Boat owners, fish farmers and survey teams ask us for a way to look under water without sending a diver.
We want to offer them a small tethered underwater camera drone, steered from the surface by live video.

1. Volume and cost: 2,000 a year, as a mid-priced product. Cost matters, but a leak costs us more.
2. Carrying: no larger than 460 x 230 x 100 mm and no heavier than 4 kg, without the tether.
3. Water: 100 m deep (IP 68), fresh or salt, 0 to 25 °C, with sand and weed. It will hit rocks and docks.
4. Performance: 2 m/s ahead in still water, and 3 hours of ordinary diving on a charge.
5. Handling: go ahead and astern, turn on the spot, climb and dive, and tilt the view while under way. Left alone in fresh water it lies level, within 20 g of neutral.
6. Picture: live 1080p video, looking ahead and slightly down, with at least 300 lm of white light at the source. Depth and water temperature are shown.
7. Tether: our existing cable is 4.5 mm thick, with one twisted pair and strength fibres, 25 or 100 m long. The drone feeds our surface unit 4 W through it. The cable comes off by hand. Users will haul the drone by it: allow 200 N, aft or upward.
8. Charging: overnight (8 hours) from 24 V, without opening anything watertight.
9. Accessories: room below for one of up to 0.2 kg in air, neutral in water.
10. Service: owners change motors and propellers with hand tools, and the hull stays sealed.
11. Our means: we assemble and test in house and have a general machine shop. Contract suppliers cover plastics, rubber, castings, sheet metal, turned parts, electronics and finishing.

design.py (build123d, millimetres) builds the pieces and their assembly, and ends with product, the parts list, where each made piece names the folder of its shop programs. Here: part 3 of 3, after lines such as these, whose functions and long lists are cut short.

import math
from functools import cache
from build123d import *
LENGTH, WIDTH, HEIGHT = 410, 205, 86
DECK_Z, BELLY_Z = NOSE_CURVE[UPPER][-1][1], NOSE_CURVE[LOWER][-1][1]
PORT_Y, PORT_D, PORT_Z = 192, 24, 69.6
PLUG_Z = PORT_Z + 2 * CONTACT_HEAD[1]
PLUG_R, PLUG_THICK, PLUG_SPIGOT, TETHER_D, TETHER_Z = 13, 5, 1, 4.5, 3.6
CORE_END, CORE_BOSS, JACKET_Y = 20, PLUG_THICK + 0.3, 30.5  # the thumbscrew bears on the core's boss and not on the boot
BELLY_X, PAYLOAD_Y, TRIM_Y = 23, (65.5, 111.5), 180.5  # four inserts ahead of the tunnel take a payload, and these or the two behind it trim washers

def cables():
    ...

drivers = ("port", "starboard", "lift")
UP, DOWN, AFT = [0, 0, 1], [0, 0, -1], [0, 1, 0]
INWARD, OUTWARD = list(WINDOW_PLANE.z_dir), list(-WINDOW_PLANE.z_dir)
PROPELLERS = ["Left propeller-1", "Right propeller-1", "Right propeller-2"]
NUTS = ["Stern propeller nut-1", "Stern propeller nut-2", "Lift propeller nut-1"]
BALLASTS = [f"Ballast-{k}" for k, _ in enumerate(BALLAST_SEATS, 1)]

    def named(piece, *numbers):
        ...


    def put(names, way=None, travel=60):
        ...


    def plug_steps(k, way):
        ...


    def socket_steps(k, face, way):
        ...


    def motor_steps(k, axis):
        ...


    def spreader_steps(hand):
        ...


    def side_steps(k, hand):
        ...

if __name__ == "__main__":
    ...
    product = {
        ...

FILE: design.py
        # Direct drive: 565 rpm/V gives 0.017 Nm/A, so 0.08 Nm at 4.7 A and 0.10 Nm at the 6 A limit; 4,500 rpm down to 9.6 V.
        # Each propeller gives about 14 N at rest and 10 N at 2 m/s, where hull and tether drag with about 18 N.
        # The motors run flooded, and the water holds them within some 10 K of itself; in air they may run for seconds only.
        "drives": [{"joint": f"{name} propeller", "by": [f"Stator-{k}", f"Magnet ring-{k}"], "rated": 0.08, "peak": 0.1, "speed": 27000, "brake": False} for k, name in enumerate(drivers, 1)],
        # A payload is neutrally buoyant: this is its mass, on the four inserts ahead of the tunnel
        "tools": [{"on": "Lower shell-1", "at": [0, sum(PAYLOAD_Y) / 2, BELLY_Z], "payload_kg": 0.2}],

        # With wires, soldered parts and adhesive it weighs 3.32 kg, and with its side plates flooded it displaces 3.36 l. The centre of buoyancy lies 3.5 above the centre of mass,
        # both 166 behind the nose, and rights it with up to 0.11 Nm. So at rest the controller gives the lift thruster 3 N at most (30 degrees of pitch),
        # and each stern propeller 0.02 Nm in a turn on the spot (20 degrees of heel); under way the fins steady it.
        # About 30 g of washers under the belly's inserts, chosen in a tank, level it and leave it 15 g light; they aren't drawn
        "balances": True,
        # Rails
        #   Battery  9 to 12.6 V, 2 x 10 A: both packs, each by an AWG 16 pair and its thermistor's wire, to the control board's 30 A fuse. The controller ends a dive at 9.6 V.
        #            The board's charger takes 24 V from the tether port, and gives them 2 A up to 12.55 V while both lie between 0 and 40 C
        #   Standby  3.3 V from the battery: the controller. It probes the plug's link from its third contact to minus, and holds the main switch on while this has less than 10 ohms;
        #            so taking the plug off, wet or dry, cuts all drives within a second and leaves the port's power contact dead, and a shorter break is ridden through
        #   Bus      battery volts behind the main switch: 19.5 A at peak, which the controller brings down to 16 A after a second
        #   24 V     0.25 A, stepped up from the bus, behind a resetting fuse: the surface module, which gets 4 W through 100 m of tether
        #   5 V      2 A, stepped down on the control board: computer, and through it the camera
        #   3.3 V    0.3 A, from 5 V: inertial sensor, depth sensor
        # Loads
        #   Port, starboard and lift motor  6 A each: a plug that mates as the motor is screwed on, then three phase wires to its own driver; each driver has a pair from the bus,
        #                                   and a grey cable with speed, direction and tacho. No brakes or encoders; the watchdog stops them if the link is lost
        #   Lights        2 x 0.15 A from the bus behind a resetting fuse, each held by a current sink on its board down to 9.6 V, and dimmed by one transistor:
        #                 three wires a side (plus, minus, thermistor) through a wire seal to a plug on the board
        #   Modem         0.2 A from the bus behind a resetting fuse, and the tether's pair: one grey cable; blue Ethernet cable to the computer
        #   Computer      one grey cable with 5 V and the serial line, whose five-way plug doesn't go into the modem's socket; black USB cable to the camera
        #   Depth sensor  one black cable with 3.3 V and I2C
        #   Tether port   three wires (pair and wake), crimped into the contacts, to a plug on the control board; the yellow tether goes on to the surface module
        # The wires are drawn by their shortest way and cross within their bundles; the slack that lets them be joined before the hull is shut is left out
        "cables": cables(),
        "order": [
            put("Lower shell-1"), put(named("Insert", *range(1, 9)), DOWN, 30), put(named("Insert", 9, 10), UP), put(named("Insert", 11, 12, 13, 14), AFT, 130),
            put("Window gasket-1", OUTWARD, 30), put("Window-1", OUTWARD, 30),
            {"group": "valve", "steps": [put("Relief valve-1"), put("Valve O-ring-1", UP, 20)]}, put("@valve", DOWN, 30), put("Valve nut-1", UP),
            put("Sensor O-ring-1", UP), put("Depth sensor-1", UP), put(named("Sensor screw", 1, 2), UP), put([*BALLASTS, *named("Heat bar", 1, 2), "Desiccant-1"], UP),
            {"group": "camera", "steps": [put("Camera-1"), put("Lens-1", OUTWARD, 20), put("Camera bracket-1", INWARD, 20), put(named("Camera screw", 1, 2, 3, 4), INWARD, 30)]},
            {"put": ["@camera"], "path": [[4 * v for v in INWARD], [0, 0, 60]]}, put(named("Bracket screw", 1, 2), UP),
            *spreader_steps(1), *spreader_steps(-1), put(named("Battery pack", 1, 2), UP), put(named("Battery pad", *range(1, 9)), UP, 20),
            *socket_steps(1, AFT, UP), *socket_steps(2, AFT, UP), *socket_steps(3, DOWN, DOWN), put("Wire seal-4", [1, 0, 0], 20), put("Wire seal-5", [-1, 0, 0], 20),
            {"group": "upper shell", "steps": [put("Upper shell-1"), put("Port insert-1", UP, 30), put(named("Port contact", 1, 2, 3), UP, 30)]}, put("@upper shell", UP),
            *side_steps(1, 1), *side_steps(2, -1),
            # All three thrusters go on, and come off for service, with the hull shut: the stern motors through their ducts and over the fins.
            *motor_steps(1, AFT), *motor_steps(2, AFT), *({"put": [f"@motor {k}"], "path": [[0, 6, 0], [0, 0, 7], [0, 50, 0], [0, 0, 14], [0, 3, 0], [0, 0, 36]]} for k in (1, 2)),
            put(named("Motor screw", 1, 2, 3, 4), AFT, 130),
            {"put": PROPELLERS[:2], "path": [[0, 28, 0], [0, 0, 70]]}, {"put": NUTS[:2], "path": [[0, 18, 0], [0, 0, 50]]},
            *motor_steps(3, UP), plug_steps(3, UP)[0],
            {"group": "lift thruster", "steps": [put("Motor strut-1"), put(named("Insert", 15, 16), UP, 20), plug_steps(3, UP)[1], put("@motor 3", UP, 20), put(named("Motor screw", 5, 6), UP),
                                                 put(PROPELLERS[2], UP, 30), put(NUTS[2], UP, 20)]},
            put("@lift thruster", DOWN, 80), put(named("Strut screw", 1, 2), DOWN, 30),
            {"group": "plug", "steps": [put("Plug core-1"), put(named("Plug terminal", 1, 2, 3), DOWN, 20), {"put": ["Plug boot-1"], "in_place": "poured"},
                                        put("Sealing pad-1", DOWN, 20), put("Thumbscrew-1", UP, 30), put("Retaining washer-1", DOWN, 20)]},
            put("@plug", UP, 30),
        ],
        "show": [{"light": True, "seconds": 0.5},
                 {"move": {"lift propeller": -720}, "seconds": 1.5},
                 {"move": {"port propeller": 1080, "starboard propeller": -1080, "lift propeller": -1080}, "seconds": 2, "steady": True},
                 {"move": {"port propeller": 1800, "starboard propeller": -360}, "seconds": 1.5},
                 {"move": {"port propeller": 2160, "starboard propeller": -720, "lift propeller": -360}, "seconds": 1.5}],
        "spec": {"size": [WIDTH, LENGTH, HEIGHT], "grams": 3400, "volts": 10.8, "watts": 32, "ip": 68, "run_hours": 3,
                 "loads": [{"on": "Plug core-1", "newtons": 200, "way": way, "at": [0, PORT_Y + CORE_END, PLUG_Z + TETHER_Z]} for way in (AFT, UP)]},
    }
